We need a casting machine for the polyurethane end caps on round air filters. It has to meter two components, mix them, pour them into a mould that turns on a platter, and clean itself afterwards. Our customers still pour by hand, and their caps come out uneven. Plan on 40 machines a year. We're a machine shop with our own sheet metal. We don't make moulds or casting patterns for a run that small, and long sheets don't fit our deburring drum, so their edges are brushed by hand.

The operator loads moulds by hand, standing, so the seat should be 800 to 1,000 mm off the floor. Moulds weigh up to 10 kg with the filter, are 15 to 35 mm high, and centre on a bore of 75 to 200 mm. We pour on any radius out to 170 mm, at 10 to 50 rpm and 5 to 15 g/s, with mixing ratios from 100:25 to 100:35 by weight. Mixed resin sets quickly, so flushing has to start within 8 s of the end of a pour. Each component needs at least 30 litres on board, stirred, and at 40 °C within an hour of a 15 °C start. The isocyanate spoils in damp air.

It stands indoors in a filter factory, with resin drips and wash water about. Room is 2.2 m wide by 2.6 m deep with the doors shut, and 2.1 m high. Keep it under a tonne dry, because of the customers' forklifts. Supply is 400 V three-phase at 32 A, 12 kW at most, and air at 6 bar. It needs an emergency stop, a main switch that can be padlocked, and nothing may drop or keep pouring when power or air fails.

**Design reasoning**

**What has to move**

The nozzle must reach any radius from 0 to 170 mm over the platter, settle just above moulds of different heights, and get to a flushing place within 8 s. The platter must stay clear for loading.

A fixed nozzle over the platter would be simplest, but then the flushing place has to swing in under it, where the operator loads. I move the head instead. It hangs on an arm that runs out of an open bay, pours, and goes back over a waste ring. From the lowest pour height to the ring takes 100 mm up at 100 mm/s, 690 mm back at 170 mm/s and 100 mm down: 1 + 4.1 + 1 = 6.1 s, plus the ramps.

The radius could be a second axis on the arm, but that adds mass at the end of a long overhang. I put it under the platter, as a slide with ±120 mm of stroke. It gives radii from 0 to 190 mm.

The platter stands on its own low cabinet, 260 mm in front of the main one. The main cabinet is 1,800 x 1,400 mm. Its bays hold the head and wash tank, the two resin tanks above their pumps, and the electrics above the air units, with sheet walls between resin and electrics. The raised lift rod reaches 1,751 mm and must pass under the front top rail, which I put 74 mm higher, at 1,825 mm.

**The arm**

The arm is a 100 x 100 x 5 steel tube. About 18 kg of lift and head hang 770 mm in front of its foot. With I = 2.87 x 10⁶ mm⁴, the sag is 177 x 772³ / (3 x 210,000 x 2.87 x 10⁶) = 0.05 mm. Four blocks on two size 20 rails carry the foot. The front pair takes about 1.5 kN, against a static rating near 27 kN for each block.

A 750 W servo on a 10 mm lead gives 2π x 2.4 x 0.9 / 0.01 = 1,350 N. Moving 45 kg at 1 m/s² takes 45 N plus friction, so it is oversized, but it is the pumps' motor too and saves a spare part. The rails, screw supports and motor plate sit on one 24.5 mm steel bed, ground on top, with dowels to line up one rail and the screw. Mounting them straight on the frame would leave their alignment to the extrusions.

The lift is a 50 mm air cylinder with a 20 mm through rod: 1,649 mm² x 0.6 MPa = 990 N, for about 13 kg. A threaded stop sets the nozzle between 875 and 925 mm above the floor. The valve's pilot checks hold the head if air or power fails. If the lower hose comes off between valve and cylinder, the head sinks; that calls for checks in the cylinder's ports, which the model doesn't have yet.

**Mixing and starting both streams together**

At 5 g/s a static mixer would have to be thrown away or soaked after each pause. I use a driven rotor in a 25 mm chamber, with five 22 mm pins and 1.5 mm of clearance. About 23 cm³ stays wet, some 5 s of flow at the lowest rate. The 750 W motor drives it directly at up to 5,000 rpm, where 750 / 524 leaves 1.4 N m.

If one component arrives first, the cap has a soft spot. So one yoke turns both plug valves from return to pour. In the weaker direction its cylinder gives 280 N, on a 10 mm arm at the ends of the stroke: 1.4 N m a plug. Shaft, plugs, valve body and cup are stainless, because resin and wash water touch them.

Gear pumps of 6 and 2.4 cm³ a turn meter the components. The extremes of rate and ratio need about 20 to 120 rpm, and the 15:1 reducers keep the servos between 300 and 1,800 rpm, where they run steadily.

**Platter and chuck**

The platter is 450 mm across and 12 mm thick. With a 10 kg mould its inertia is about 0.28 kg m², so reaching 60 rpm in half a second takes 3.5 N m. A 400 W servo through 40:1 could give 51 N m before losses and is limited to 40, or 64 at its peak. If the mould is set down on the rim, the front slide rail sees about 1 kN, against a static rating near 6 kN for its block. At the side it pitches the two blocks with 22 N m, against about 36 for each. The slide's drive gives 720 N for some 25 kg.

Loose centring rings for each bore would get lost. Two linked jaws spread stepped acetal locators in the bore instead. The lower step centres bores from 79 mm, the upper from 65 mm, and 90 mm of travel each way takes both past 200 mm. The seats are 865 and 885 mm above the floor.

**Warm, dry resin**

A liner of 336 mm bore and 400 mm height holds 35 litres. Around it are 17 litres of water and glycol, then foam. Heating both by 25 K takes about 3.3 MJ, or 18 minutes at 3 kW. A heater in the resin itself would scorch it. Dried air lies over both components. A third tank, with 1.5 kW, holds warm wash water.

**Making forty a year**

A welded frame would need a jig, machining and paint. I saw slotted 40 mm aluminium profile, which also takes a screw anywhere along its length. Doors, panels and decks are laser cut and folded, so the returns give the stiffness. Most head and slide pieces are milled or turned; we cast and mould nothing. The roof, some floors and a few other long pieces must be brushed by hand. Motors, reducers, guides, screws, pumps, air valves and most controls are bought.

**Fifteen lines to a moving head**

Resin, wash water, air and cables all run through one drag chain that lies on the arm, bends up on about 135 mm radius and returns to an anchor under the roof. Hoses hung in loops could catch on the posts.

**Building and servicing it**

Slot nuts go into the profiles before the frames close. Then come decks, tanks and pumps, the travel axis on its bed, lift, head, chain, electrics, slide and platter, and last the panels and doors. Heaters and probes draw out downward through the decks. Four screws release the mixing cup, and a pin through the weep hole holds the shaft while the rotor is changed.

**Check against the brief**

- Seat height: met, 865 and 885 mm.
- Mould height: not yet shown. The highest rim is at 920 mm and the nozzle reaches 925, so only 5 mm is left for the beam's sag and the platter's tilt. Both have to be worked out; if they take more, the lift's stop needs a longer sleeve.
- Bore 75 to 200 mm: met. Below 79 mm only the upper step fits, and the mould stands on a shoulder 7 mm wide; its steadiness there is to be tested.
- Mould of 10 kg: the slide bears it, by the loads above. On the rim it tilts the reducer's shaft with 98 N x 0.225 m = 22 N m, of the 110 that its bearings allow. The slide stands on a 6 mm top beside the motor's slot, so the platter's tilt is to be tested.
- Radius: met, 190 mm. Speed: met, up to 60 rpm.
- Rate and ratio: met by pump size; to be calibrated by weighing. Even mixing is to be shown on cut caps.
- Flushing within 8 s: met on paper at 6.1 s plus ramps; to be timed, and the cleaning itself to be tested.
- Volume: met, 35 litres, stirred. Damp air: dried air lies over the isocyanate; the lid's tightness is to be tested. Warm-up: the heater has the power, but heat flow through the liner is to be tested.
- Room: met, about 1.94 x 2.34 m with the platter at its far left, and 1.87 m high.
- Drips and wash water: not shown. The slide is covered and filtered air blows into the electrics, but the doors still need seals, then a splash test.
- Mass: about 800 kg, an estimate to be confirmed by weighing.
- Power: open. Heaters 7.5, servos 3.8, stirrers and controls about 0.5, in all 11.8 kW before losses. The travel axis stands still during a pour, which frees 0.75 kW for them. Losses and phase currents are still to be calculated; above 12 kW or 32 A, the heater on the fullest phase must pause during a pour.
- Stop and failure: the stop cuts drives and heat, halts the lift and sends the valves to return; to be tested, also with air and power cut. Without air nothing returns the pour valves, so the PLC has to watch the sensor on the filter regulator, which is still to be programmed. Below 5 bar it must stop both pumps and send the valves to return, while their cylinder still has 471 mm² x 0.5 MPa = 235 N. The main switch takes a padlock: met. The only stop button is 1.4 m from the middle of the low cabinet's front, on the control door; the loading place needs its own, not drawn so far.

Weak spots: one 40 mm beam carries most of the arm's load, and its sag with the head run out must be measured. The low cabinet is tied to the main one only near the floor, so the pour centre needs checking after each move. The waste door opens only 30° before it meets the low cabinet, and the 236 mm pail comes out sideways through the 260 mm gap. The bay is open while an axis with 1,350 N, and 4,000 N at its peak, moves in it, so the drive's force limit and the guarding need a risk assessment before the first delivery. Guarding is missed: before release the machine needs fixed screens round the bay's mouth and the platter, within the 0.26 m of room left each way, and a loading door that stays locked while head or platter moves and keeps both still while it is open. No wall parts the resin tanks from the head's bay, so the front and rear tank doors need the same lock. Still to be worked out are posts for the screens that clear the platter, which overhangs the low cabinet by 75 mm at its far left, and the front tank door, which swings over that cabinet's right edge. The locks need a circuit of their own, because the stop's relay cuts the heat too, and that would go off at every loading. The model doesn't yet have these screens, the loading door or any of these locks.

design.py (build123d, millimetres) builds the pieces and their assembly, and ends with product, the parts list, where each made piece names the folder of its shop programs. Its other words: bodies: what moves as one, the first standing still; joins: how the copies of a body hold; joints: a tree, each at 0 in the pose drawn; stops: copies that meet at the end of a range; loops: pins that close a linkage; couples: gears, screws, belts and cables; cables: drawn only; order: each copy with the way it comes from, and how far; show: about six seconds of the product at work; carries: the load of its use; yearly: how many are made in a year; spec: the ratings, loads, sizes and flows of such a product; drives: what moves each axis; tools: tool points with their payload. Part 1 of 6:

FILE: design.py
"""Automatic filter element casting machine: meters, mixes and pours polyurethane end caps into a turning mould."""

from collections import defaultdict
from itertools import product as pairs
from math import atan2, cos, degrees, dist, radians, sin, tan

from build123d import *


RIGHT, LEFT, BACK, FRONT, UP, DOWN = (1, 0, 0), (-1, 0, 0), (0, 1, 0), (0, -1, 0), (0, 0, 1), (0, 0, -1)
BOTH, CUT = (-1, 1), Mode.SUBTRACT


def grid(dx, dy, x=0, y=0):
    return [(x + i * dx / 2, y + j * dy / 2) for i in BOTH for j in BOTH]


def polar(r, angle):
    return (r * cos(radians(angle)), r * sin(radians(angle)))


def bolt_circle(d, count=4, start=45):
    return [polar(d / 2, start + 360 * k / count) for k in range(count)]


# Fasteners. Set screws, and all screws of parts that move, go in with thread locker; port threads with sealant
CLEAR = {3: 3.4, 4: 4.5, 5: 5.5, 6: 6.6, 8: 9, 10: 11}  # ISO 273, medium
COUNTERBORE = {3: 6.5, 4: 8, 5: 10, 6: 11, 8: 15}
PITCH = {3: 0.5, 4: 0.7, 5: 0.8, 6: 1, 8: 1.25, 10: 1.5, 12: 1.75, 16: 2}
CAP_HEAD = {3: (5.5, 2.5), 4: (7, 3), 5: (8.5, 4), 6: (10, 5), 8: (13, 6)}  # ISO 4762: head, key
BUTTON_HEAD = {4: (7.6, 2.2, 2.5), 5: (9.5, 2.75, 3), 6: (10.5, 3.3, 4), 8: (14, 4.4, 5)}  # ISO 7380: head, height, key
NUT = {4: (7, 3.2), 5: (8, 4.7), 6: (10, 5.2), 8: (13, 6.8), 16: (24, 14.8)}  # ISO 4032: flats, height
LEAD_IN = 0.5
TIGHT, DOWEL_TIGHT, SEAT_TIGHT = 0.08, 0.03, 0.01  # interference of plastic plugs, of dowels, and of m5 bearing seats
DOWEL_PLAY, DOWEL_SLOT = 0.01, 1  # a piece that slips onto two dowels has a hole, and a slot that is so much longer
SEAL_LEAD_IN = (2, 20)  # length and angle of the cone before a bore that squeezes an O-ring, ISO 3601-2
BEARINGS = {"6201": (12, 18.4, 32, 10), "6805": (25, 28.8, 37, 7)}  # bore, inner ring, outside, width

# Slotted profile, 40 series with 8 mm slots
CELL, CORNER_R, CORE_D = 40, 3, 6.8
HALF = CELL / 2
SLOT_W, SLOT_LIP, SLOT_ROOM, SLOT_FLOOR, SLOT_DEPTH = 8.2, 4.3, 20, 12, 12.2
VOID, VOID_AT = 6, 15
BARREL_D, BARREL_AT, BARREL_DEPTH = 12, 18, 29  # cross hole of an anchor connector
SLOT_NUT_T = 6
CAP_T, GUSSET_T = 2.5, 6

# Main cabinet
WIDTH, DEPTH, BASE_Z = 1800, 1400, 105
LOWER_H, UPPER_H = 460, 1100
FLOOR_Z = BASE_Z + 2 * CELL
WAIST_Z = FLOOR_Z + LOWER_H
DECK_Z = WAIST_Z + 2 * CELL
EAVES_Z = DECK_Z + UPPER_H
LOWER_Z, UPPER_Z = FLOOR_Z + LOWER_H / 2, DECK_Z + UPPER_H / 2
POST_X = (20, 620, 1180, 1780)
MID_Y = DEPTH / 2
SPAN = DEPTH - 2 * CELL
WIDE, NARROW, SIDE = 560, 520, 640  # openings
BAY_X = tuple((a + b) / 2 for a, b in zip(POST_X, POST_X[1:]))
LOWER_X = (BAY_X[0] + HALF, BAY_X[1], BAY_X[2] - HALF)
SIDE_Y = (CELL + SIDE / 2, DEPTH - CELL - SIDE / 2)

# Low cabinet
TABLE_W, TABLE_D, TABLE_POST = 700, 630, 500
TABLE_X, TABLE_GAP = 300, 260
TABLE_Y = -TABLE_GAP - TABLE_D / 2
TABLE_Z = BASE_Z + TABLE_POST + 2 * CELL
TIE_X = (140, 400)

# Feet
FOOT_D, FOOT_STEM = 80, 130
FOOT_PLATE, FOOT_PLATE_T, FOOT_INSET = 85, 16, 52
FOOT_SCREWS = ((HALF, 70), (HALF, HALF), (70, HALF))
MID_FOOT_X = 785

# Doors and panels
SHEET, DOOR_GAP = 1.5, 3
DOOR_RETURN, PANEL_RETURN, DECK_RETURN, PANEL_SCREW_IN, PANEL_HOLE = 15, 30, 34, 90, 7
PANEL_PLAY, SHIM_D = 2, 30  # a panel or deck bears on the frame with one side, and has washers picked to suit at the other
HINGE_H, HINGE_T, HINGE_IN = 50, 6, 75
HINGE_PIN = (4, HINGE_T)  # onto the post, and out from its face
HINGE_LEAVES, HINGE_STUD, HINGE_PITCH = (23, 27), 20, 30
DOOR_SWING = 180
LATCH_SIZE, LATCH_CUT, LATCH_IN, LATCH_PIVOT = (28, 84), (22.3, 70.3), 52, 24
LATCH_GRIP, CAM_T = HALF - SLOT_W / 2 + 0.1, 3  # the cam lies just behind the outer lip of the post's slot
DOOR_STOPS, STOP_REACH, STOP_FROM = {"Short door stop": 140, "Long door stop": 400}, 10, 80
ROOF_SCREWS = tuple(pairs(POST_X, (200, MID_Y + 100, DEPTH - 120)))[1:]

# Control door, from its middle
CONTROL_PITCH = 141
READOUT_Y, CONTROLLER_Y, SELECTOR_Y, SCREEN_Y, BUTTON_Y, LEGEND_Y = 441, 337, 260, 114, -25, -58
READOUT, READOUT_CUT = (96, 48), (92, 45)  # IEC 61554
CONTROLLER, CONTROLLER_CUT = (48, 48), (45, 45)  # IEC 61554
READOUT_KEYS, CONTROLLER_KEYS = [(22, y) for y in (-12, 0, 12)], [(x, -16) for x in (-15, -5, 5, 15)]
SCREEN, SCREEN_CUT, SCREEN_STUDS = (274, 193), (250, 180), grid(262, 120)
METER_DEPTH = 80
BUTTON_CUT = 22.3  # IEC 60947-5-1

# Bought drive parts, by frame size
SERVO = {60: (50, 70, 5, 14, 30), 80: (70, 90, 6, 19, 35)}  # pilot, bolt circle, screw, shaft, its length
SERVO_FLANGE, SMALL_SERVO_L, LARGE_SERVO_L, MIXER_MOTOR_L = 8, 98, 125, 180
REDUCER = {60: (40, 52, 5, 16, 35, 42, 46), 80: (60, 70, 6, 20, 40, 72, 42)}  # the same at the output; lengths of case and adapter
REDUCER_COLLAR, REDUCER_THREAD = {60: (20, 5), 80: (25, 4)}, {60: 8, 80: 10}
KEY, KEYWAY = {14: 5, 16: 5, 20: 6}, 2.3  # DIN 6885: width, and depth in the hub
GUIDE = {12: (8, 25, 3, 27, 45, 13, (20, 20), 3), 20: (17.5, 60, 5, 63, 77, 30, (53, 40), 6)}  # MGN12H, HGW20C: rail height, pitch, screw; block width, length, top, holes, thread
RAIL_HOLE = {12: CLEAR[3], 20: 6}  # HGR20 rails are sold with 6 mm holes for their M5 screws
BALL_NUT = {16: (28, 48, 40, 38, 5), 20: (36, 58, 44, 47, 6)}  # DIN 69051: body, flange, flats, bolt circle, screw
BALL_LEAD, BALL_NUT_L, BALL_FLANGE, NUT_PLAY = 10, 45, 10, 0.5  # the play lets a nut be lined up with its screw
SENSOR_ANGLE = (25, 4)
OVERRUN = 2  # from the end of a range to its limit switch; the buffer is as far again
SUPPORT = {16: (12, 10, 25, 60, 43, 46, 25, 13), 20: (15, 12, 28, 70, 48, 54, 27, 15)}  # BK12, BK15: journal, drive end, axis height, width, height, holes across, length, holes along
FLOAT_JOURNAL = {16: 10, 20: 15}  # BF12, BF15
FLOAT_L, BUFFER_T, LOCK_NUT_T, SUPPORT_GRIP = 20, 8, 7, 28
COUPLING = {"Slide coupling": (14, 10, 30, 32, 19), "Motor coupling": (19, 12, 36, 46, 20), "Pump coupling": (20, 14, 40, 50, 24)}  # bores, outside, length, depth of the first bore
HUB_SLIT, HUB_SEAT, HUB_SCREW_L = 1, 3, 12
PORT, PORT_PITCH, PORT_DEPTH = 10, 1, 7  # M10 x 1, ISO 9974
G1, G1_PITCH, G_THREE_EIGHTHS, G_QUARTER, G_QUARTER_PITCH = 33.25, 2.309, 16.66, 13.16, 1.337  # ISO 228; G3/8 has the pitch of G1/4
SHORT_ELBOW, LONG_ELBOW, CONTROLLER_REACH, ELBOW_OUTLET = 14, 45, 30, 22

# Table top
TOP_T, LEDGE, LEDGE_T, LEDGE_L, LEDGE_HOLES = 6, 30, 5, 510, (-200, 200)
SKIN_T, SKIN_SCREWS = 1, [(i * (TABLE_W / 2 - HALF), j * (TABLE_D / 2 - HALF)) for i in BOTH for j in (-1, 0, 1)]
MOTOR_SLOT = (360, 70)  # its ends keep a finger's 25 from the reducer, ISO 13854

# Platter slide, from the middle of its stroke on the table top
SLIDE_AT = (220, -315, TABLE_Z + SKIN_T)
SLIDE_STROKE, SLIDE_ENDS, SLIDE_W = 120, (-197, 235), 100
SLIDE_FLOOR, SLIDE_WALL, SLIDE_SIDE, SLIDE_DATUM, SLIDE_SIDE_HOLES = 8, 8, 43, 1.5, ((-130, 30), (130, 30))
SLIDE_AXIS = SLIDE_FLOOR + SUPPORT[16][2]
SLIDE_RAIL_Y, SLIDE_RAIL_L, SLIDE_FIXED_X = 27, 320, 167
SLIDE_SCREW_L = SLIDE_FIXED_X - SLIDE_ENDS[0] - FLOAT_L
SLIDE_FEET = ((-150, 0), (-60, 0), (140, 0))
END_T, END_H, END_SHOULDER = 10, 64, 54
END_SCREWS = [(s * y, z) for s in BOTH for y, z in ((40, SLIDE_FLOOR / 2), ((SLIDE_W - SLIDE_WALL) / 2, SLIDE_SIDE - SLIDE_WALL / 2))]
COVER_W, COVER_H, COVER_T, COVER_SCREW_Y = 78, 8.5, SHEET, 31
CARRIAGE_L, CARRIAGE_TOP, CARRIAGE_WING = 70, 68, 9.5
SADDLE_W, SADDLE_T, SADDLE_Y = 86, 10, (-160, 54)
SADDLE_SCREWS = grid(56, SLIDE_W - CARRIAGE_WING)

# Platter and chuck, heights from the table top
PLATTER_Y, PLATTER_D, PLATTER_T, PLATTER_Z = -115, 450, 12, 155
PLATTER_RATIO = 40  # 2400 rpm at the motor for 60; platter and mould come to 4 times the rotor's inertia
SPINDLE_Z = CARRIAGE_TOP + REDUCER_COLLAR[60][1]  # the spindle stands on the collar of the reducer's shaft
SPINDLE_BORE_L, SPINDLE_SET_Z, SPINDLE_FLANGE, SPINDLE_PILOT, SPINDLE_SCREWS = 30, 12, (60, 8), 28, bolt_circle(46)
COLLAR_H, INDEX_Z, INDEX_R, INDEX_ANGLE, INDEX_SCREWS = 24, 95, 35, 60, ((16, -6), (16, 6))
DISC_D, DISC_BORE, DISC_SEAT, DISC_T, DISC_Z = 190, 33, 36.98, 16, 113  # the seat is 37 N7
CRANK_R, CRANK_ANGLE = 80, 231
LEVER_ANGLE, LEVER_R, LEVER_W, LEVER_T, LEVER_SCREWS = 205, (34, 100), 34, 14, ((48, -10), (84, 10))
DRUM_D, LOCK_L, LOCK_THREAD, LOCK_GRIP = 56, 76, 16, (20, 34)  # the lever's grip is a screw that bears on a drum of the spindle
LINK_W, LINK_T, LINK_PLAY = 20, 9.8, 0.2
JAW_SLOT, JAW_SLOT_W, JAW_TRAVEL, JAW_KEY, JAW_PLAY = (88, 212), 16, 90, 3, 0.1
JAW_X, JAW_W, JAW_T, JAW_SCREW_X, JAW_SCREW_SUNK, JAW_PIN_X = (2, 122), 60, 12, 99, 5, 112
LOCATOR_STEPS, LOCATOR_X, LOCATOR_PITCH = ((28, 20), (14, 38)), 18, 36  # width and top of each step; they enter bores from 79 and from 65
LOCATOR_SCREWS = [(LOCATOR_X, s * LOCATOR_PITCH / 2) for s in BOTH]

# Head travel, from the head's centre line, the cabinet's front and the top of the bed
HEAD_X, HEAD_Y, BED_Z = 290, 110, 1256.5
TRAVEL_OUT, TRAVEL_BACK = 540, 150
BED_X, BED_Y, BED_T = (-105, 232), (382, 1358), 24.5
BED_WINDOWS, BED_SCREW_X, BEAM_SCREW_X = ((0, 530), (0, 900), (0, 1170)), (-45, 45), (-62, 120)
BEAM_Z = BED_Z - BED_T - HALF
TRAVEL_RAIL_X, TRAVEL_RAIL_L, TRAVEL_BLOCK_Y = 85, 950, (968, 1136)
TRAVEL_SCREW_X, TRAVEL_NUT_Y, TRAVEL_FLOAT_Y, TRAVEL_FIXED_Y, TRAVEL_MOTOR_Y = 168, 964, 402, 1171, 1270
NUT_BLOCK_SCREWS = [(TRAVEL_RAIL_X, TRAVEL_NUT_Y + y) for y in (10, 35)]
NUT_BLOCK_DOWELS = ((112, TRAVEL_NUT_Y + 9), (71, TRAVEL_NUT_Y + 36))  # they carry the thrust and its moment
MOTOR_FOOT, MOTOR_FOOT_X, MOTOR_FOOT_SCREW_Z, MOTOR_FOOT_DOWEL_Z = (44, 8), 32, (-10, -36), (-23,)
DATUM_D, DATUM_PROUD = 6, 4
PLATE_T, ARM_FOOT_T = 12, 11.5
ARM, ARM_WALL, ARM_END, ARM_FLANGE, ARM_FOOT = 100, 5, 1176, (160, 116, 10), (244, 260)
ARM_SCREWS, FOOT_TOOLING = grid(132, 60, 0, -12), ((-TRAVEL_RAIL_X, 0), (TRAVEL_RAIL_X, 0))
CHAIN_X, CHAIN_Y, CHAIN_PITCH, CHAIN, CHAIN_WALL, CHAIN_BAR, CHAIN_PIN = -50, 270, 70, (76, 68), 7, (26, 5), 18
CHAIN_LINKS, CHAIN_OPEN, TRAY_L = 11, (0, 7, 8), 920  # links that never leave the tray, and those of them without a top bar
CHAIN_PINS, CHAIN_BEND, CHAIN_SWING = 12, range(2, 8), 40  # working pins, those of them in the bend, and the most that one allows
ANCHOR_W, ANCHOR_T, ANCHOR_SCREW_X, ANCHOR_TO_PIN = 60, 6, (-17, 17), 45
CHAIN_SCREWS, TRAY_SCREW = ((14, CHAIN_PITCH / 2 - 7), (24, CHAIN_PITCH / 2 + 7)), (18, 9 * CHAIN_PITCH)
END_LINK_SCREWS = [(s * 18, CHAIN_PITCH / 2) for s in BOTH]
CARRIER_Y, CARRIER_T, CARRIER_FOOT, CARRIER_SCREW_X = (450, 620), 12, 25, (4, 32)
CARRIER_EYE_AT, CARRIER_EYE, CARRIER_GAP = (230, 42), (66, 16), 15

# Head lift, from the mixer's axis; heights from the floor
LIFT_DOWN, LIFT_UP, LIFT_W, LIFT_Y = 15, 85, 220, 50
LIFT_PLATE_Z, LIFT_BASE_Z, LIFT_BASE_T = (1091, 1293), (1100, 1381), 18
LIFT_RAIL_X, LIFT_RAIL_L, LIFT_RAIL_Z, LIFT_BLOCK_Z = 75, 240, 1237, 1233
LIFT_BASE_Y = LIFT_Y + PLATE_T + GUIDE[20][5]
ARM_Y = HEAD_Y + LIFT_BASE_Y + LIFT_BASE_T + ARM_FLANGE[2]
ARM_Z = GUIDE[20][5] + ARM_FOOT_T + ARM / 2
CYLINDER_AT, CYLINDER_CAP, CYLINDER_TIES, CYLINDER_PILOT, CYLINDER_L = (48, 77), (62, 25), 48, 40, 167
LUG_X, LUG_H, LUG_SCREW_X = (0, 62), 20, (10, 31)
MOUNT_X, MOUNT_Y, MOUNT_SCREW_X, APRON = (-10, 110), (42, 110), (4, 94), (5, 26)
CYLINDER_BOSS, STROKE_SET, STROKE_NUT_H, ROD_PITCH = 11, 50, 80, 1.5  # the stroke nut takes up to 50 off the way down
CLAMP_AT, CLAMP_PITCH, SPARE_HOLE_Z = (102, 1164), 30, 1122
BRACKET_AT, BRACKET, BRACKET_T, BRACKET_SCREWS = (115, 1185), (80, 115), 4, ((-18, -35), (-18, 25))
PILOT_VALVE_AT, PILOT_VALVE_T, PILOT_VALVE_SCREWS = (10, -22), 21, ((0, -12), (0, 12))

# Mixing head, heights from the floor
NOZZLE_Z, CUP_Z, VALVE_Z, HOUSING_Z, LANTERN_Z, HOLDER_Z, ADAPTER_Z, MOTOR_Z = 890, 914, 975, 1018, 1120, 1170, 1188, 1211
BODY, BODY_SCREWS, LANTERN_FLANGE = (70, 66), grid(56, 52), 20
NECK_D, NECK_BORE, NECK_SCREWS, SPIGOT = 58, 38, bolt_circle(48, start=0), 2
KEY_HOLE, KEY_SPOT_FACE = 8, (10, 23)  # the way to the coupling's screw; its spot face, across and from the axis
HOLDER_W, HOLDER_EARS, HOLDER_SCREW_X, HOLDER_DOWEL_X, HOLDER_CLAMP_X, ADAPTER_W = 90, 168, 68, 54, 37, 86
MIXER_BEARING_Z, MIXER_SHAFT_Z = (1058, 1104), (997, 1174)
SEAL = (12, 22, 5)
CHAMBER_D, CHAMBER_Z, ROTOR_Z, ROTOR_THREAD, ROTOR_PINS = 25, (924, 1000), 926, 16, (932, 941, 950, 959, 968)
ROTOR_PIN_L, ROTOR_PIN_HOLE, ROTOR_FLATS = 22, 3.98, (13, 10)
WEEP_Z, TOMMY_D = 1032, 4.2  # a 4 mm pin through the weep hole holds the shaft while the rotor is changed
CUP_D, CUP_FLANGE, CUP_PILOT, CUP_SCREWS, PURGE_Z = 42, (62, 5), 33, grid(21, 48), 940
CUP_RELIEF = 0.2  # over the cup's pilot, so that only the flange seats
PURGE_FLAT, NOZZLE_COLLAR, NOZZLE_STUD, NOZZLE_FLATS = (1.5, 16), 19, 10, (8, 10)
PLUG_D, PLUG_X, PLUG_Z, PLUG_SEAL_Y, RETURN_Y = 12, 22, 988, 28, 18
PLUG_NOSE, PLUG_BORE_L, PLUG_PLAY, PLUG_SQUARE, PLUG_HEAD = 10, 55, 0.03, 6, (16, 3)
JET, WASH_JET = 2.6, 3.5  # a pour jet resists more than its open return, which the needle then throttles to match
KEEPER_T, KEEPER_SCREWS = 7, ((-16, 19), (16, 19))
RETURN_GROOVE = (RETURN_Y + 6, 4.2, 3)  # length, width, floor from the axis
POUR_STROKE, VALVE_LEVER_T = 20, 6
TWIN, TWIN_Z, TWIN_SCREW_Z, TWIN_ROD_Y = (62, 26, 83), 1030, (1045, 1090), -47
YOKE_Z, YOKE_T, YOKE_SCREW_X = (990, 1008), 14, 26
WASH_INLET = (92, 20)  # along the wash valve, and out from the head's back

# Waste ring
RING_AT, RING, RING_SCREWS, RING_TURN = (HEAD_X, HEAD_Y + TRAVEL_BACK), (116, 144, 30), bolt_circle(130), 25

# Tanks
WASH_TANK_AT = (HEAD_X, 655)
TANK_AT = {"A": (BAY_X[1], 350), "B": (BAY_X[1], 1050), "wash": WASH_TANK_AT}
TANK_TURN = {"A": 0, "B": 180, "wash": -15}  # each filler faces its door, and the wash tank's expansion vessel stands beside the bed
TANK_D, TANK_H, TANK_WALL, TANK_BASE_T, RIM_T = 460, 400, 2, 5, 10
JACKET_D, LINER_D, JACKET_R, PROBE_R = 416, 340, 188, 148  # water and glycol fill the jacket
HEATER_AT, VESSEL_AT, VESSEL = (0, JACKET_R), polar(JACKET_R, 210), (100, 150)
BASE_PORTS = {"Jacket probe": polar(JACKET_R, 20), "Drain cock": (0, -JACKET_R), "Level probe": (PROBE_R, 0), "Temperature probe": polar(PROBE_R, -20)}
STEMS = {"Jacket probe": 340, "Drain cock": 0, "Level probe": 390, "Temperature probe": 35}
HEATER_L, WASH_HEATER_L, TANK_EARTH_AT = 380, 250, (217, 0)
LID_D, LID_T, GASKET_T, GASKET_FREE, LID_SCREWS = 410, 8, 1.2, 1.5, bolt_circle(378, 6, 0)
LID_Z = TANK_BASE_T + TANK_H + RIM_T + GASKET_T + LID_T
RETURN_PORT, AIR_PORT, FILL_PORT, FILLER_AT, FILLER_D = (-125, 0), (125, 0), (0, 125), (0, -115), 60
LEG_D, LEG_H, LEGS, SOCKET = 30, 150, bolt_circle(400), (44, 18)
STIRRER_D, STIRRER_L, PADDLE, PADDLE_Z, STIRRER_STUDS = 25, 390, (270, 40, 4), (-362, -230), grid(104, 104)
STIRRER_SEAL, STIRRER_BORE, STIRRER_SET_Z, PADDLE_FLAT, OUTLET_L = (15, 24, 5), (15, 34), (-9, -23), 3, 115
STIRRER_PILOT, STIRRER_PASSAGE = 40, 18

# Pump sets
PUMP_AT = {"A": (BAY_X[1], 420), "B": (BAY_X[1], 1060)}
STOOL, STOOL_WALL, STOOL_R, STOOL_L, STOOL_FEET = 100, 6, 10, 120, grid(90, 50)
PUMP_PILOT, PUMP_SCREWS = 44, ((-48, 0), (48, 0))
PUMP_GEARS, PUMP_PLATE, PUMP_MODULE, PUMP_TEETH = {"A": 24, "B": 10}, 22, 1.5, 18
WASH_PUMP_AT, WASH_PUMP_FEET = (HEAD_X, 900), ((-60, 0), (60, 0))

# Electrical and air plates, from their middles
RAIL_L, RAIL_Y, RAIL_X = 440, (400, 200, -250, -420), 30
DUCT, DUCT_Y, DUCT_SCREW_X = (40, 60), (300, 100, -150, -345), (-170, 230)
DRIVE_AT, DRIVE_SCREW_Y, DRIVE_DEPTH = [(-160 + 76 * k, -25) for k in range(6)], 78, 150
FAN_AT, FAN, FAN_T, FILTER_T, FAN_SCREWS = (0, 330), 120, 25, 8, grid(105, 105)
AIR_SLOTS = [*pairs((20, 160), (-475, -505)), *pairs((-120, 20, 160), (-188,))]  # in the backplate, under the drives and relays
ISOLATOR_AT, ISOLATOR, FEED_HOLE, FEED_AT = (0, -50), (72, 80, 62), 60, (40, 490)
BOARD_AT, BOARD, BOARD_HOLES = (-105, 495), (142, 64, 1.6), [*grid(132, 54), (5.5, 2)]
VALVES = {"lift up": 3, "lift down": 3, "wash": 5, "fill": 5, "pour": 3, "purge air": 3, "wash pump": 3}  # watts at the board's outputs
BOARD_SUPPLY, BOARD_INPUT, BOARD_OUTPUTS = (-48, -24), (10, -24), {name: (16 * k, 24) for k, name in enumerate(VALVES, -3)}  # terminals
AIR_AT = {"Lock-out valve": (-160, -120), "Filter regulator": (-160, 60), "Air dryer": (-40, 60), "Valve manifold": (130, 60), "Blanket regulator": (150, -110)}
AIR_SCREW_X, AIR_PORT_Z, AIR_HOLE_AT = 42, 33, (0, -140)
CABLE_HOLE, CABLE_HOLE_AT, HOSE_HOLE_AT, PARTITION_HOLE = 110, (1270, 610), (730, MID_Y), (600, 1740)
MAINS_AT, AIR_INLET_AT, FILL_VALVE_AT = (0, -400), (120, -100), (235, 100)
MAINS_EARTH_AT, EARTH_AT, DOOR_EARTH_AT = (70, -400), (-115, -500), (140, -300)
FRAME_EARTHS = ((POST_X[3], MID_Y - HALF, DECK_Z + 40), (TABLE_X + 160, -TABLE_GAP - CELL, BASE_Z + HALF))


# ---------------------------------------------------------------- Places and sketches

def plane(x=0, y=0, z=0, normal=UP, across=None):
    """A sketch plane; its x runs along the piece's x, or along y where it faces sideways."""
    return Plane((x, y, z), x_dir=across or (BACK if abs(tuple(normal)[0]) > 0.99 else RIGHT), z_dir=normal)


def at(x=0, y=0, z=0, normal=UP, across=None):
    return plane(x, y, z, normal, across).location


def on(points, z=0, normal=UP):
    """Places for screws or holes at points of a level face."""
    return [at(x, y, z, normal) for x, y in points]


def rects(base, w, h, points=((0, 0),), r=0, bevel=0):
    with BuildSketch(base) as sketch:
        with Locations(*points):
            RectangleRounded(w, h, r) if r else Rectangle(w, h)
        if bevel:
            chamfer(sketch.vertices(), bevel)
    return sketch.sketch


def circles(base, d, points=((0, 0),), bore=0):
    with BuildSketch(base) as sketch:
        with Locations(*points):
            Circle(d / 2)
            if bore:
                Circle(bore / 2, mode=Mode.SUBTRACT)
    return sketch.sketch


def hexagons(base, flats, points=((0, 0),)):
    with BuildSketch(base) as sketch:
        with Locations(*points):
            RegularPolygon(flats / 2, 6, major_radius=False)
    return sketch.sketch


def slots(base, length, w, points=((0, 0),), angle=0):
    with BuildSketch(base) as sketch:
        with Locations(*points):
            SlotOverall(length, w, rotation=angle)
    return sketch.sketch


def outline(base, *corners, r=0):
    """A closed outline that faces the way its plane does."""
    area = sum(a[0] * b[1] - a[1] * b[0] for a, b in zip(corners, corners[1:] + corners[:1]))
    with BuildSketch(base) as sketch:
        Polygon(*(corners if area > 0 else corners[::-1]), align=None)
        if r:
            fillet(sketch.vertices(), r)
    return sketch.sketch


def half_section(*corners):
    """The section of a round piece, from (diameter, z) corners."""
    return outline(Plane.XZ, *[(d / 2, z) for d, z in corners])


def level(z):
    return Plane.XY.offset(z)


def area(base, xs, ys, r=0):
    """A rectangle between two x and two y."""
    return rects(base, abs(xs[1] - xs[0]), abs(ys[1] - ys[0]), [(sum(xs) / 2, sum(ys) / 2)], r)


def mirrored(*corners):
    """The right half of an outline, with its left half."""
    return [*corners, *[(-u, v) for u, v in reversed(corners)]]


def shifted(points, x=0, y=0):
    return [(u + x, v + y) for u, v in points]


def holes(places, d, depth):
    with Locations(*places):
        Cylinder(d / 2, depth, align=(Align.CENTER, Align.CENTER, Align.MAX), mode=CUT)


def tapped_holes(places, d, depth, pitch=None):
    """Blind threads, with the tap drill's run-out below them."""
    pitch = pitch or PITCH[d]
    holes(places, d, depth)
    holes(places, round(d - pitch + 0.01, 1), depth + 2 * pitch)


def counterbores(places, d, depth, sunk=None):
    holes(places, CLEAR[d], depth)
    holes(places, COUNTERBORE[d], sunk or d + 0.5)


def dowel_seats(slot, hole, depth):
    """The hole places the piece; the slot points at it, and only keeps the piece from turning."""
    holes([hole], DATUM_D + DOWEL_PLAY, depth)
    extrude(slots(Plane(slot), DATUM_D + DOWEL_SLOT, DATUM_D + DOWEL_PLAY), -depth, mode=CUT)


def countersinks(places, d):
    with Locations(*places):
        CounterSinkHole(CLEAR[d] / 2, 1.12 * d, counter_sink_angle=90)


# ---------------------------------------------------------------- Standard parts

def make_cap_screw(d, length):
    head, key = CAP_HEAD[d]
    with BuildPart() as screw:
        revolve(half_section((0, -length), (d, -length), (d, 0), (head, 0), (head, d), (0, d)), Axis.Z)
        extrude(hexagons(level(d), key), -0.55 * d, mode=CUT)
    return screw.part


def make_button_screw(d, length):
    head, high, key = BUTTON_HEAD[d]
    with BuildPart() as screw:
        revolve(half_section((0, -length), (d, -length), (d, 0), (head, 0), (0.9 * head, 0.45 * high), (0.5 * head, high), (0, high)), Axis.Z)
        extrude(hexagons(level(high), key), -0.6 * high, mode=CUT)
    return screw.part


def make_sunk_screw(d, length):
    with BuildPart() as screw:
        revolve(half_section((0, -length), (d, -length), (d, -0.62 * d), (2.24 * d, 0), (0, 0)), Axis.Z)
        extrude(hexagons(level(0), 0.6 * d), -0.4 * d, mode=CUT)
    return screw.part


def make_set_screw(d, length):
    with BuildPart() as screw:
        revolve(half_section((0, -length), (d - 1.2, -length), (d, 0.6 - length), (d, 0), (0, 0)), Axis.Z)
        extrude(hexagons(level(0), d / 2), -0.4 * d, mode=CUT)
    return screw.part


def make_nut(d, flats=None, high=None):
    flats, high = (flats, high) if flats else NUT[d]
    with BuildPart() as nut:
        extrude(hexagons(level(0), flats), high)
        Hole(d / 2)
    return nut.part


def make_ring(bore, outside, width):
    with BuildPart() as ring:
        extrude(circles(level(0), outside, bore=bore), width)
    return ring.part


def make_lip_seal(bore, outside, width):
    """The lip faces -z."""
    with BuildPart() as seal:
        revolve(half_section((outside + TIGHT, 0), (outside + TIGHT, width), (bore + 1.5, width), (bore, 1), (bore + 2, 0.5), (bore + 3.5, width - 1.5),
                             (outside - 3, width - 1.5), (outside - 3, 0)), Axis.Z)
    return seal.part


def make_bearing_ring(code, inner):
    bore, race, outside, width = BEARINGS[code]
    return make_ring(bore, race, width) if inner else make_ring(race + 0.06, outside, width)


def make_weld_stud(d, length):
    with BuildPart() as stud:
        extrude(circles(level(0), d), length)
    return stud.part


def make_earth_stud():
    with BuildPart() as stud:
        revolve(half_section((0, 0), (16, 0), (16, 1.5), (6, 1.5), (6, 12), (0, 12)), Axis.Z)
    return stud.part


def make_o_ring(bore, cord):
    with BuildPart() as ring:
        Torus((bore + cord) / 2, cord / 2)
    return ring.part


def make_dowel(d, length):
    with BuildPart() as pin:
        extrude(circles(level(0), d), length)
        chamfer(pin.edges().filter_by(GeomType.CIRCLE), d / 10)
    return pin.part


# ---------------------------------------------------------------- Frame

def cores(cells):
    return [((k - (cells - 1) / 2) * CELL, 0) for k in range(cells)]


def profile_section(cells):
    """The 40 x 40 or 80 x 40 extrusion."""
    knee = SLOT_DEPTH - (SLOT_ROOM - SLOT_FLOOR) / 2
    side = [(SLOT_W / 2, 0), (SLOT_W / 2, SLOT_LIP), (SLOT_ROOM / 2, SLOT_LIP), (SLOT_ROOM / 2, knee), (SLOT_FLOOR / 2, SLOT_DEPTH)]
    mouths = [Location((x, s * HALF), 90 + 90 * s) for x, _ in cores(cells) for s in BOTH] + [Location((s * cells * HALF, 0), 90 * s) for s in BOTH]
    with BuildSketch() as section:
        RectangleRounded(cells * CELL, CELL, CORNER_R)
        with Locations(*mouths):
            Polygon(*side, *[(-u, v) for u, v in reversed(side)], align=None, mode=CUT)
        with Locations(*cores(cells)):
            Circle(CORE_D / 2, mode=CUT)
        with GridLocations((cells - 1) * CELL + 2 * VOID_AT, 2 * VOID_AT, 2, 2):
            Rectangle(VOID, VOID, mode=CUT)
        if cells == 2:
            waist = [(7.5, -17.5), (7.5, -10.5), (12, -6), (12, 6), (7.5, 10.5), (7.5, 17.5)]
            Polygon(*waist, *[(-u, -v) for u, v in waist], align=None, mode=CUT)
    return section.sketch


PROFILES = {  # cells, length, cross holes for anchor connectors
    "Long rail": (2, WIDTH, False), "Top rail": (1, WIDTH, False), "Cross rail": (2, SPAN, True), "Roof rail": (1, SPAN, True),
    "Corner post": (2, LOWER_H, True), "Lower post": (1, LOWER_H, True), "Upper post": (1, UPPER_H, True), "Bay beam": (1, WIDE, True),
    "Table rail": (1, TABLE_W, False), "Table cross rail": (1, TABLE_D - 2 * CELL, True), "Table post": (1, TABLE_POST, True),
    "Table tie": (1, TABLE_GAP, True),
}


def barrel_holes(name):
    cells, length, _ = PROFILES[name]
    return [at(x, HALF, z, BACK) for x, _ in cores(cells) for z in (BARREL_AT, length - BARREL_AT)]


def profile(name):
    cells, length, anchored = PROFILES[name]
    with BuildPart() as bar:
        extrude(profile_section(cells), length)
        if anchored:
            holes(barrel_holes(name), BARREL_D, BARREL_DEPTH)
    return bar.part


def make_long_rail():
    return profile("Long rail")


def make_top_rail():
    return profile("Top rail")


def make_cross_rail():
    return profile("Cross rail")


def make_roof_rail():
    return profile("Roof rail")


def make_corner_post():
    return profile("Corner post")


def make_lower_post():
    return profile("Lower post")


def make_upper_post():
    return profile("Upper post")


def make_bay_beam():
    return profile("Bay beam")


def make_table_rail():
    return profile("Table rail")


def make_table_cross_rail():
    return profile("Table cross rail")


def make_table_post():
    return profile("Table post")


def make_table_tie():
    return profile("Table tie")


def make_anchor():
    """Its head lies behind the lips of one profile, its shank in the core of the other, whose end is at z = 0."""
    with BuildPart() as anchor:
        extrude(rects(level(-SLOT_LIP), 8, 17), -4)
        extrude(circles(level(-SLOT_LIP), 6), SLOT_LIP + BARREL_AT + 10)
    return anchor.part


def make_anchor_barrel():
    with BuildPart() as barrel:
        extrude(circles(level(0), BARREL_D), 8.5, both=True)
        extrude(hexagons(level(-8.5), 5), 4, mode=CUT)  # socket of the cone screw that draws the anchor in
        extrude(circles(Plane.YZ, 6), BARREL_D, both=True, mode=CUT)
    return barrel.part


def make_slot_nut(d, *stations):
    """z = 0 is the profile's face; x runs along the slot."""
    stations = stations or (0,)
    length = 2 * max(stations) + 18
    with BuildPart() as nut:
        extrude(rects(level(-SLOT_LIP), length, 16), -4)
        extrude(rects(level(-SLOT_LIP), length, SLOT_W - 0.4), SLOT_NUT_T - 4 + 1)
        with Locations(*[(x, 0) for x in stations]):
            Hole(d / 2)
    return nut.part


def make_corner_bracket():
    """Its two faces are x = 0 and z = 0"""
    t, leg = GUSSET_T, CELL - 2
    with BuildPart() as bracket:
        extrude(outline(Plane.XZ, (0, 0), (leg, 0), (leg, t), (t, leg), (0, leg)), 15, both=True)
        extrude(area(Plane.XZ, (t, leg), (t, leg)), 11, both=True, mode=CUT)
        holes(bracket_screws(), CLEAR[8], t)
    return bracket.part


def bracket_screws():
    return [at(HALF + 4, 0, GUSSET_T), at(GUSSET_T, 0, HALF + 4, RIGHT)]


def make_end_cap(cells):
    with BuildPart() as cap:
        extrude(rects(level(0), cells * CELL, CELL, r=CORNER_R), CAP_T)
        extrude(circles(level(0), CORE_D + TIGHT, cores(cells)), -8)
    return cap.part


def make_foot_plate():
    with BuildPart() as plate:
        extrude(rects(level(0), FOOT_PLATE, FOOT_PLATE, [(FOOT_PLATE / 2, FOOT_PLATE / 2)], r=3), -FOOT_PLATE_T)
        with Locations(*FOOT_SCREWS):
            Hole(CLEAR[8] / 2)
        with Locations((FOOT_INSET, FOOT_INSET)):
            Hole(16 / 2)
    return plate.part


def make_levelling_foot():
    with BuildPart() as foot:
        revolve(half_section((0, 0), (FOOT_D, 0), (FOOT_D, 7), (FOOT_D - 8, 11), (30, 23), (16, 24), (16, FOOT_STEM), (0, FOOT_STEM)), Axis.Z)
        extrude(hexagons(level(23), 20), 9)
    return foot.part


# ---------------------------------------------------------------- Doors and panels

DOORS = {  # opening
    "Tank door": (NARROW, UPPER_H), "Control door": (WIDE, UPPER_H), "Lower door": (NARROW, LOWER_H),
    "Upper side door": (SIDE, UPPER_H), "Lower side door": (SIDE, LOWER_H), "Table door": (TABLE_W - 2 * CELL, TABLE_POST),
}
PANELS = {
    "Upper side panel": (SIDE, UPPER_H), "Table side panel": (TABLE_D - 2 * CELL, TABLE_POST), "Bay ceiling": (WIDE, SIDE),
    "Partition": (SIDE, UPPER_H), "Lower side panel": (SIDE, LOWER_H), "Table rear panel": (TABLE_W - 2 * CELL, TABLE_POST),
    "Bay lower panel": (WIDE, BEAM_Z - HALF - DECK_Z), "Bay upper panel": (WIDE, EAVES_Z - BEAM_Z - HALF),
    "Vent panel": (WIDE, UPPER_H), "Inlet panel": (NARROW, LOWER_H),
}
DECKS = {  # opening, thickness
    "Bay deck": (WIDE, SPAN, 3),
    "Tank deck": (NARROW, SPAN, 4), "Control deck": (WIDE, SPAN, 3), "Backplate": (WIDE, UPPER_H, 4), "Air plate": (WIDE, LOWER_H, 3),
    "Waste floor": (WIDE, SPAN, 3), "Pump floor": (NARROW, SPAN, 3),
}


def tray_size(name):
    """Width, height, depth and thickness of a door, panel or deck. The side returns of the last two lie on the frame."""
    if name in DOORS:
        return DOORS[name][0] - 2 * DOOR_GAP, DOORS[name][1] - 2 * DOOR_GAP, DOOR_RETURN, SHEET
    if name in PANELS:
        return PANELS[name][0] - PANEL_PLAY, PANELS[name][1] - DOOR_GAP, PANEL_RETURN, SHEET
    return DECKS[name][0] - PANEL_PLAY, DECKS[name][1] - DOOR_GAP, DECK_RETURN, DECKS[name][2]


def return_section(base, edge, depth, t):
    """A bend of inner radius t and its return, for a face whose outside is at v = 0 and whose edge is at u = edge."""
    with BuildSketch(base) as section:
        with Locations((edge - 2 * t, -2 * t)):
            Circle(2 * t)
            Circle(t, mode=CUT)
            Rectangle(2 * t, 2 * t, align=Align.MIN, mode=Mode.INTERSECT)
        with Locations((edge, -2 * t)):
            Rectangle(t, depth - 2 * t, align=Align.MAX)
    return section.sketch


def tray(name):
    """A sheet with four returns; its outside is z = 0 and faces +z."""
    w, h, depth, t = tray_size(name)
    with BuildPart() as sheet:
        extrude(rects(level(0), w - 4 * t, h - 4 * t), -t)
        for way, across, along in ((RIGHT, w, h), (LEFT, w, h), (BACK, h, w), (FRONT, h, w)):
            extrude(return_section(plane(normal=Vector(way).cross(Vector(UP)), across=way), across / 2, depth, t), along / 2 - 2 * t, both=True)
    return sheet.part


def hinge_places(name):
    w, h = DOORS[name]
    return [(w / 2 + HINGE_PIN[0], s * (h / 2 - HINGE_IN)) for s in BOTH]


def door(name):
    """Hinged at +x; turned over, it hangs on the other side."""
    with BuildPart() as leaf:
        add(tray(name))
        with Locations(*[(x - HINGE_STUD, y + s * HINGE_PITCH / 2) for x, y in hinge_places(name) for s in BOTH]):
            Hole(CLEAR[5] / 2)
        extrude(slots(level(0), LATCH_CUT[1], LATCH_CUT[0], [(LATCH_IN - DOORS[name][0] / 2, 0)], 90), -SHEET, mode=CUT)
    return leaf.part


def panel_screws(name, side):
    w, h, _, t = tray_size(name)
    reach = (h + DOOR_GAP) / 2 - PANEL_SCREW_IN
    rows = (-reach,) if name == "Bay ceiling" else (-reach, 0, reach) if h > UPPER_H else (-reach, reach)
    return [at(side * (w / 2 - t), y, -HALF, (-side, 0, 0)) for y in rows]


def panel(name):
    with BuildPart() as sheet:
        add(tray(name))
        holes(panel_screws(name, -1) + panel_screws(name, 1), PANEL_HOLE, tray_size(name)[3])
    return sheet.part


def seated(opening):
    """The place of a panel or deck, from the middle of its opening."""
    return opening * Pos(-PANEL_PLAY / 2, 0)


def make_door_stop(name):
    """It snaps into the slot of the latch post, whose face is z = 0; the door's return shuts on its flank"""
    flank, leg = HALF - DOOR_RETURN, SLOT_W / 2
    section = mirrored((flank, STOP_REACH), (flank, 0), (leg, 0), (leg, -SLOT_LIP), (leg + 0.5, -SLOT_LIP), (leg - 0.5, -7), (leg - 1.2, -7), (leg - 1.2, STOP_REACH - 2.5))
    with BuildPart() as strip:
        extrude(outline(Plane.YZ, *section), DOOR_STOPS[name] / 2, both=True)
    return strip.part


def make_tank_door():
    return door("Tank door")


def make_lower_door():
    return door("Lower door")


def make_upper_side_door():
    return door("Upper side door")


def make_lower_side_door():
    return door("Lower side door")


def make_table_door():
    return door("Table door")


def make_upper_side_panel():
    return panel("Upper side panel")


def make_lower_side_panel():
    return panel("Lower side panel")


def make_table_side_panel():
    return panel("Table side panel")


def make_table_rear_panel():
    return panel("Table rear panel")


def make_bay_lower_panel():
    with BuildPart() as sheet:
        add(panel("Bay lower panel"))
        holes(on([FILL_VALVE_AT]), BUTTON_CUT, SHEET)
    return sheet.part


def make_bay_upper_panel():
    return panel("Bay upper panel")


def ceiling_screws():
    w, h, _, t = tray_size("Bay ceiling")
    return [at(s * (w / 2 - PANEL_SCREW_IN), h / 2 - t, -HALF, FRONT) for s in BOTH]


def make_bay_ceiling():
    """The roof over the head; its rear return lies on the beam."""
    with BuildPart() as sheet:
        add(panel("Bay ceiling"))
        holes(ceiling_screws(), PANEL_HOLE, SHEET)
    return sheet.part


def partition_hole():
    return at(PARTITION_HOLE[0] - SIDE_Y[0] + PANEL_PLAY / 2, PARTITION_HOLE[1] - UPPER_Z)


def make_partition():
    with BuildPart() as sheet:
        add(panel("Partition"))
        holes([partition_hole()], CABLE_HOLE, SHEET)
    return sheet.part


def make_vent_panel():
    with BuildPart() as sheet:
        add(panel("Vent panel"))
        holes(on([MAINS_AT, ISOLATOR_AT]), BUTTON_CUT, SHEET)
        holes(on([FAN_AT]), FAN - 4, SHEET)
        holes(on(shifted(FAN_SCREWS, *FAN_AT)), CLEAR[4], SHEET)
    return sheet.part


def make_inlet_panel():
    with BuildPart() as sheet:
        add(panel("Inlet panel"))
        holes(on([AIR_INLET_AT]), BUTTON_CUT, SHEET)
        extrude(slots(level(0), 120, 8, list(pairs((-140, 0, 140), range(40, 160, 20)))), -SHEET, mode=CUT)
    return sheet.part


def in_bay(k, *points):
    """Places on the deck or floor of a bay, from points of the machine's plan."""
    return on(shifted(points, PANEL_PLAY / 2 - BAY_X[k], -MID_Y))


def under_tank(name, points):
    """Points of a tank in the machine's plan."""
    return [tuple((Pos(*TANK_AT[name]) * Rot(Z=TANK_TURN[name]) * Pos(*point)).position)[:2] for point in points]


def tank_holes(bay, name, t):
    """For a tank's feet and outlet; its heater and probes are drawn out downward through the others."""
    for d, points in ((10, LEGS), (70, [(0, 0), HEATER_AT]), (36, BASE_PORTS.values())):
        holes(in_bay(bay, *under_tank(name, points)), d, t)


def make_bay_deck():
    t = DECKS["Bay deck"][2]
    with BuildPart() as deck:
        add(panel("Bay deck"))
        holes(in_bay(0, RING_AT), RING[0] - 10, t)
        holes([in_bay(0, RING_AT)[0] * Rot(Z=RING_TURN) * p for p in on(RING_SCREWS)], CLEAR[5], t)
        tank_holes(0, "wash", t)
    return deck.part


def make_tank_deck():
    t = DECKS["Tank deck"][2]
    with BuildPart() as deck:
        add(panel("Tank deck"))
        holes(in_bay(1, HOSE_HOLE_AT), CABLE_HOLE, t)
        for letter in "AB":
            tank_holes(1, letter, t)
    return deck.part


def make_control_deck():
    """It is the floor of the air compartment too."""
    with BuildPart() as deck:
        add(panel("Control deck"))
        holes(in_bay(2, CABLE_HOLE_AT), CABLE_HOLE, DECKS["Control deck"][2])
    return deck.part


def make_waste_floor():
    with BuildPart() as floor:
        add(panel("Waste floor"))
        holes(in_bay(0, *shifted(WASH_PUMP_FEET, *WASH_PUMP_AT)), CLEAR[5], DECKS["Waste floor"][2])
    return floor.part


def make_pump_floor():
    with BuildPart() as floor:
        add(panel("Pump floor"))
        holes(in_bay(1, *[p for pump in PUMP_AT.values() for p in shifted(STOOL_FEET, *pump)]), CLEAR[6], DECKS["Pump floor"][2])
    return floor.part


def make_backplate():
    t = DECKS["Backplate"][2]
    with BuildPart() as plate:
        add(panel("Backplate"))
        holes(on(pairs(DUCT_SCREW_X, RAIL_Y + DUCT_Y)), 4, t)
        holes(on([(x, y + s * DRIVE_SCREW_Y) for x, y in DRIVE_AT for s in BOTH]), 4, t)
        holes(on(shifted(BOARD_HOLES, *BOARD_AT)), 3, t)
        holes(on([EARTH_AT]), 6, t)
        holes(on([FEED_AT]), FEED_HOLE, t)
        extrude(slots(level(0), 120, 18, AIR_SLOTS), -t, mode=CUT)
    return plate.part


def make_air_plate():
    with BuildPart() as plate:
        add(panel("Air plate"))
        holes(on([(x + s * AIR_SCREW_X, y) for x, y in AIR_AT.values() for s in BOTH]), CLEAR[5], DECKS["Air plate"][2])
        holes(on([AIR_HOLE_AT]), CABLE_HOLE, DECKS["Air plate"][2])
    return plate.part


def ledge_screws():
    return [(s * ((TABLE_W - 2 * CELL) / 2 - 18), y) for s in BOTH for y in LEDGE_HOLES]


def on_table(*points):
    """Points of the slide, from the middle of the table."""
    return shifted(points, SLIDE_AT[0] - TABLE_X, SLIDE_AT[1] - TABLE_Y)


def make_table_top():
    with BuildPart() as top:
        extrude(rects(level(0), TABLE_W - 2 * CELL - 1, TABLE_D - 2 * CELL - 1, r=2), -TOP_T)
        extrude(rects(level(0), *MOTOR_SLOT, on_table((0, PLATTER_Y)), r=6), -TOP_T, mode=CUT)
        holes(on(on_table(*SLIDE_FEET)), 6, TOP_T)
        countersinks(on(ledge_screws()), 5)
    return top.part


def make_table_skin():
    """The bright sheet that covers the top and its frame."""
    with BuildPart() as skin:
        extrude(rects(level(0), TABLE_W - 2 * CORNER_R, TABLE_D - 2 * CORNER_R, r=3), SKIN_T)
        extrude(rects(level(0), *MOTOR_SLOT, on_table((0, PLATTER_Y)), r=6), SKIN_T, mode=CUT)
        holes(on(SKIN_SCREWS + on_table(*SLIDE_FEET), SKIN_T), CLEAR[6], SKIN_T)
    return skin.part


def angle_section(base, leg, wall):
    return outline(base, (0, 0), (leg, 0), (leg, wall), (wall, wall), (wall, leg), (0, leg))


def make_table_ledge():
    """An angle along z. The plate lies on its face y = 0, and its face x = 0 on the rail"""
    with BuildPart() as ledge:
        extrude(angle_section(level(0), LEDGE, LEDGE_T), LEDGE_L / 2, both=True)
        holes([at(18, 0, z, FRONT) for z in LEDGE_HOLES], 5, LEDGE_T)
        holes([at(0, HALF - TOP_T, 0.8 * z, LEFT) for z in LEDGE_HOLES], CLEAR[8], LEDGE_T)
    return ledge.part


def make_bed_ledge():
    """It carries the bed's rear end"""
    with BuildPart() as ledge:
        extrude(angle_section(level(0), CELL, LEDGE_T), 100, both=True)
        holes([at(24, 0, z, FRONT) for z in BED_SCREW_X], CLEAR[8], LEDGE_T)
        holes([at(0, HALF, s * 80, LEFT) for s in BOTH], CLEAR[8], LEDGE_T)
    return ledge.part


def make_grommet(t, d=CABLE_HOLE):
    with BuildPart() as grommet:
        revolve(half_section((d - 6, 2), (d + 5, 2), (d + 5, 0), (d, 0), (d, -t), (d + 1.2, -t), (d - 1, -t - 3), (d - 6, -t - 3)), Axis.Z)
    return grommet.part


def control_row(y):
    return [(k * CONTROL_PITCH, y) for k in (-1, 0, 1)]

def make_control_door():
    with BuildPart() as leaf:
        add(door("Control door"))
        extrude(rects(level(0), *READOUT_CUT, control_row(READOUT_Y)), -SHEET, mode=CUT)
        extrude(rects(level(0), *CONTROLLER_CUT, control_row(CONTROLLER_Y)), -SHEET, mode=CUT)
        extrude(rects(level(0), *SCREEN_CUT, [(0, SCREEN_Y)]), -SHEET, mode=CUT)
        with Locations(*control_row(SELECTOR_Y), *control_row(BUTTON_Y)):
            Hole(BUTTON_CUT / 2)
        holes(on(shifted(SCREEN_STUDS, 0, SCREEN_Y)), CLEAR[4], SHEET)
    return leaf.part


def make_roof():
    with BuildPart() as roof:
        extrude(rects(level(0), WIDTH - 16, DEPTH - 16, [(WIDTH / 2, MID_Y)], r=3), SHEET)
        extrude(area(level(0), (-CELL, POST_X[1] - 12), (-CELL, MID_Y - 12), r=3), SHEET, mode=CUT)
        with Locations(*ROOF_SCREWS):
            Hole(CLEAR[6] / 2)
    return roof.part


def make_hinge_frame_leaf():
    """The pin runs along y through the origin. Wide open, the two leaves lie on each other."""
    with BuildPart() as leaf:
        extrude(rects(level(-HINGE_T), HINGE_LEAVES[0], HINGE_H, [(HINGE_LEAVES[0] / 2, 0)], bevel=1.5), HINGE_T)
        extrude(circles(Plane.XZ, 11), HINGE_H / 2, both=True)
        extrude(circles(Plane.XZ, 11.6, bore=5), HINGE_H / 4, both=True, mode=CUT)
        countersinks(on([(HALF - HINGE_PIN[0], s * HINGE_PITCH / 2) for s in BOTH]), 5)
    return leaf.part


def make_hinge_door_leaf():
    with BuildPart() as leaf:
        extrude(rects(level(-HINGE_T), HINGE_LEAVES[1] - 6, HINGE_H, [(-HINGE_LEAVES[1] / 2 - 3, 0)], bevel=1.5), HINGE_T)
        extrude(outline(Plane.XZ, (0, 0), (-7, 0), (-7, -5), (0, -5)), HINGE_H / 4 - 0.05, both=True)
        extrude(circles(Plane.XZ, 11), HINGE_H / 4 - 0.05, both=True)
        extrude(circles(Plane.XZ, 5.1), HINGE_H, both=True, mode=CUT)
        extrude(circles(level(-HINGE_T), 5, [(-HINGE_STUD, s * HINGE_PITCH / 2) for s in BOTH]), -9)
    return leaf.part


def make_latch_case():
    """The handle's spindle is at the origin, in an M22 barrel."""
    middle = [(0, -LATCH_PIVOT)]
    with BuildPart() as case:
        extrude(slots(level(0), LATCH_SIZE[1], LATCH_SIZE[0], middle, 90), 3)
        chamfer(case.edges().group_by(Axis.Z)[-1], 1.5)
        extrude(slots(level(0), LATCH_CUT[1] - 1, LATCH_CUT[0] - 1, middle, 90), 0.2 - SHEET)
        extrude(circles(level(0), 22), 0.1 - LATCH_GRIP)
        extrude(slots(level(1), 68, 18, middle, 90), 3, mode=CUT)
        Hole(10.1 / 2)
    return case.part


def make_latch_handle():
    with BuildPart() as handle:
        extrude(slots(level(3.1), 66, 16, [(0, -LATCH_PIVOT)], 90), 3)
        chamfer(handle.edges().group_by(Axis.Z)[-1], 1)
        extrude(circles(level(3.1), 15), -2.1)
        extrude(rects(level(6.1), 16, 0.8, [(0, 12 - 2 * LATCH_PIVOT)]), -0.8, mode=CUT)
        extrude(circles(level(6.1), 11, [(0, -2 * LATCH_PIVOT)]), 0.4)  # lock cylinder
        extrude(rects(level(6.5), 1.5, 7, [(0, -2 * LATCH_PIVOT)]), -2, mode=CUT)
        extrude(circles(level(1), 10), -1 - LATCH_GRIP)
        extrude(rects(level(-LATCH_GRIP), 7, 7), 0.2 - CAM_T)
        with Locations(at(0, 0, 0.2 - LATCH_GRIP - CAM_T, DOWN)):
            Hole(5 / 2, 12)
    return handle.part


def make_latch_cam():
    """Its tip enters the slot of the post, and its bevel draws the door onto the stops."""
    with BuildPart() as cam:
        extrude(slots(level(-LATCH_GRIP), LATCH_IN + 14, 18, [(LATCH_IN / 2, 0)]), -CAM_T)
        chamfer(cam.edges().group_by(Axis.Z)[-1], 1.5)
        extrude(rects(level(-LATCH_GRIP), 7.1, 7.1), -CAM_T, mode=CUT)
    return cam.part


# ---------------------------------------------------------------- Bought drive parts

def servo_plugs(frame, length):
    """The middles of the power plug and the encoder's."""
    return [(0, frame / 2 + 5, z + 12 - length) for z in (round(0.28 * length), 0)]


def make_servo(frame, length):
    """Flange face at z = 0 and body below it; the power and encoder sockets stand on +y."""
    pilot, circle, screw, shaft, _ = SERVO[frame]
    cap = round(0.28 * length)
    with BuildPart() as motor:
        extrude(rects(level(0), frame - 3, frame - 3, bevel=frame / 4 + 1), cap - length)
        extrude(circles(level(0), CAP_HEAD[screw][0] + 2, bolt_circle(circle)), -length, mode=CUT)
        for turn in range(0, 360, 90):
            extrude(rects(level(-SERVO_FLANGE - 12).rotated((0, 0, turn)), 3, 5, [(x, frame / 2) for x in (-frame / 8, frame / 8)]), cap + 30 - length, mode=CUT)
        extrude(rects(level(-length), frame - 2, frame - 2, bevel=frame / 4 + 3), cap)
        extrude(rects(level(0), frame, frame, r=5), -SERVO_FLANGE)
        extrude(circles(level(0), pilot), 3)
        extrude(rects(plane(0, frame / 2 - 2, 0, BACK), 18, 16, [(0, -z) for *_, z in servo_plugs(frame, length)], r=2), 14)
        holes(on(bolt_circle(circle)), CLEAR[screw], SERVO_FLANGE)
        revolve(half_section((0, 3), (shaft + 0.06, 3), (shaft + 0.06, -14), (frame / 2 + 1, -14), (frame / 2 + 1, cap + 9 - length), (0, cap + 9 - length)), Axis.Z, mode=CUT)
    return motor.part


def make_servo_rotor(frame, length):
    shaft, reach = SERVO[frame][3:]
    end = round(0.28 * length) + 9.1 - length
    with BuildPart() as rotor:
        revolve(half_section((0, reach), (shaft - 1, reach), (shaft, reach - 0.5), (shaft, -14.1), (frame / 2, -14.1), (frame / 2, end), (0, end)), Axis.Z)
    return rotor.part


def make_reducer_case(frame):
    """Output face at z = 0; the ring gear is the wall of its room."""
    pilot, circle, screw, shaft, _, length, _ = REDUCER[frame]
    with BuildPart() as case:
        revolve(half_section((shaft + 0.06, 3), (pilot, 3), (pilot, 0), (frame, 0), (frame, 14 - length), (frame - 1.5, 13 - length), (frame, 12 - length), (frame, -length),
                             (frame - 14, -length), (frame - 14, -18), (shaft + 0.06, -18)), Axis.Z)
        extrude(circles(level(-10), frame + 1, bore=frame - 0.8), -0.6, mode=CUT)  # seam of the bearing cap
        holes(on(bolt_circle(circle)), screw, REDUCER_THREAD[frame])
    return case.part


def make_reducer_adapter(frame):
    top, length = -REDUCER[frame][5], REDUCER[frame][6]
    pilot, circle, screw = SERVO[frame][:3]
    with BuildPart() as adapter:
        extrude(circles(level(top), frame), -length)
        extrude(rects(level(top - length), frame, frame, r=5), 10)
        holes([at(0, 0, top)], 38, length)
        holes([at(0, 0, top - length, DOWN)], pilot, 4)
        holes(on(bolt_circle(circle), top - length, DOWN), screw, 10)
        holes([at(frame / 2, 0, top - length + 18, RIGHT)], 8, frame / 2)
    return adapter.part


def make_reducer_output(frame):
    """The planet carrier, with its shaft, collar and key."""
    shaft, reach, length = REDUCER[frame][3:6]
    with BuildPart() as carrier:
        revolve(half_section((0, reach), (shaft - 1, reach), (shaft, reach - 0.5), (shaft, -18.1), (frame - 15, -18.1), (frame - 15, 4 - length),
                             (12.06, 4 - length), (12.06, 16 - length), (0, 16 - length)), Axis.Z)
        extrude(circles(level(3.1), REDUCER_COLLAR[frame][0]), REDUCER_COLLAR[frame][1] - 3.1)
        extrude(slots(plane(0, 0, reach - 11, RIGHT, UP), 18, KEY[shaft]), shaft / 2 + 2)
    return carrier.part


def make_reducer_input(frame):
    top, length = -REDUCER[frame][5], REDUCER[frame][6]
    shaft, reach = SERVO[frame][3:]
    face = top - length
    with BuildPart() as sun:
        revolve(half_section((0, top + 15.9), (12, top + 15.9), (12, top + 3.9), (shaft + 16, top + 3.9), (shaft + 16, face + 8), (shaft, face + 8),
                             (shaft, face + reach + 1), (0, face + reach + 1)), Axis.Z)
        holes([at(shaft / 2 + 8, 0, face + 18, RIGHT)], 5, 10)
    return sun.part


def rail_section(base, size, play=0.0):
    """A profile rail, with its two ball tracks."""
    w, h = size / 2 + play, GUIDE[size][0]
    return outline(base, *mirrored((w, 0), (w, 0.4 * h), (w - size / 8, 0.55 * h), (w - size / 8, 0.65 * h), (w, 0.8 * h), (w, h + play)))


def rail_holes(size, length):
    pitch = GUIDE[size][1]
    count = (length - size) // pitch + 1
    return [((k - (count - 1) / 2) * pitch, 0) for k in range(count)]


def make_guide_rail(size, length):
    high, _, screw = GUIDE[size][:3]
    with BuildPart() as rail:
        extrude(rail_section(Plane.YZ, size), length / 2, both=True)
        holes(on(rail_holes(size, length), high), RAIL_HOLE[size], high)
        holes(on(rail_holes(size, length), high), COUNTERBORE[screw], high / 2)
    return rail.part


def make_guide_block(size):
    w, length, top, pattern, screw = GUIDE[size][3:]
    waist = min(w, 2.2 * size) / 2
    with BuildPart() as block:
        extrude(area(Plane.YZ, (-waist, waist), (size / 4, top - 1)), length / 2, both=True)
        extrude(rects(level(top), 0.68 * length, w), -top / 3)
        extrude(rail_section(Plane.YZ, size, 0.03), length, both=True, mode=CUT)
        holes(on(grid(pattern[1], pattern[0]), top), screw, top / 3)
    return block.part


def make_ball_screw(d, length, end):
    """z = 0 is the shoulder at the fixed support. The ball track runs to -length, and the drive end to +end."""
    journal, drive = SUPPORT[d][:2]
    neck = SUPPORT[d][6] + 2 + LOCK_NUT_T
    with BuildPart() as screw:
        revolve(half_section((0, -length - 15), (FLOAT_JOURNAL[d], -length - 15), (FLOAT_JOURNAL[d], -length + 0.5), (d, -length + 0.5), (d, 0), (journal, 0),
                             (journal, neck), (drive, neck), (drive, end - 0.5), (drive - 1, end), (0, end)), Axis.Z)
    return screw.part


def nut_holes(d):
    return [polar(BALL_NUT[d][3] / 2, angle) for angle in (0, 45, 135, 180, 225, 315)]
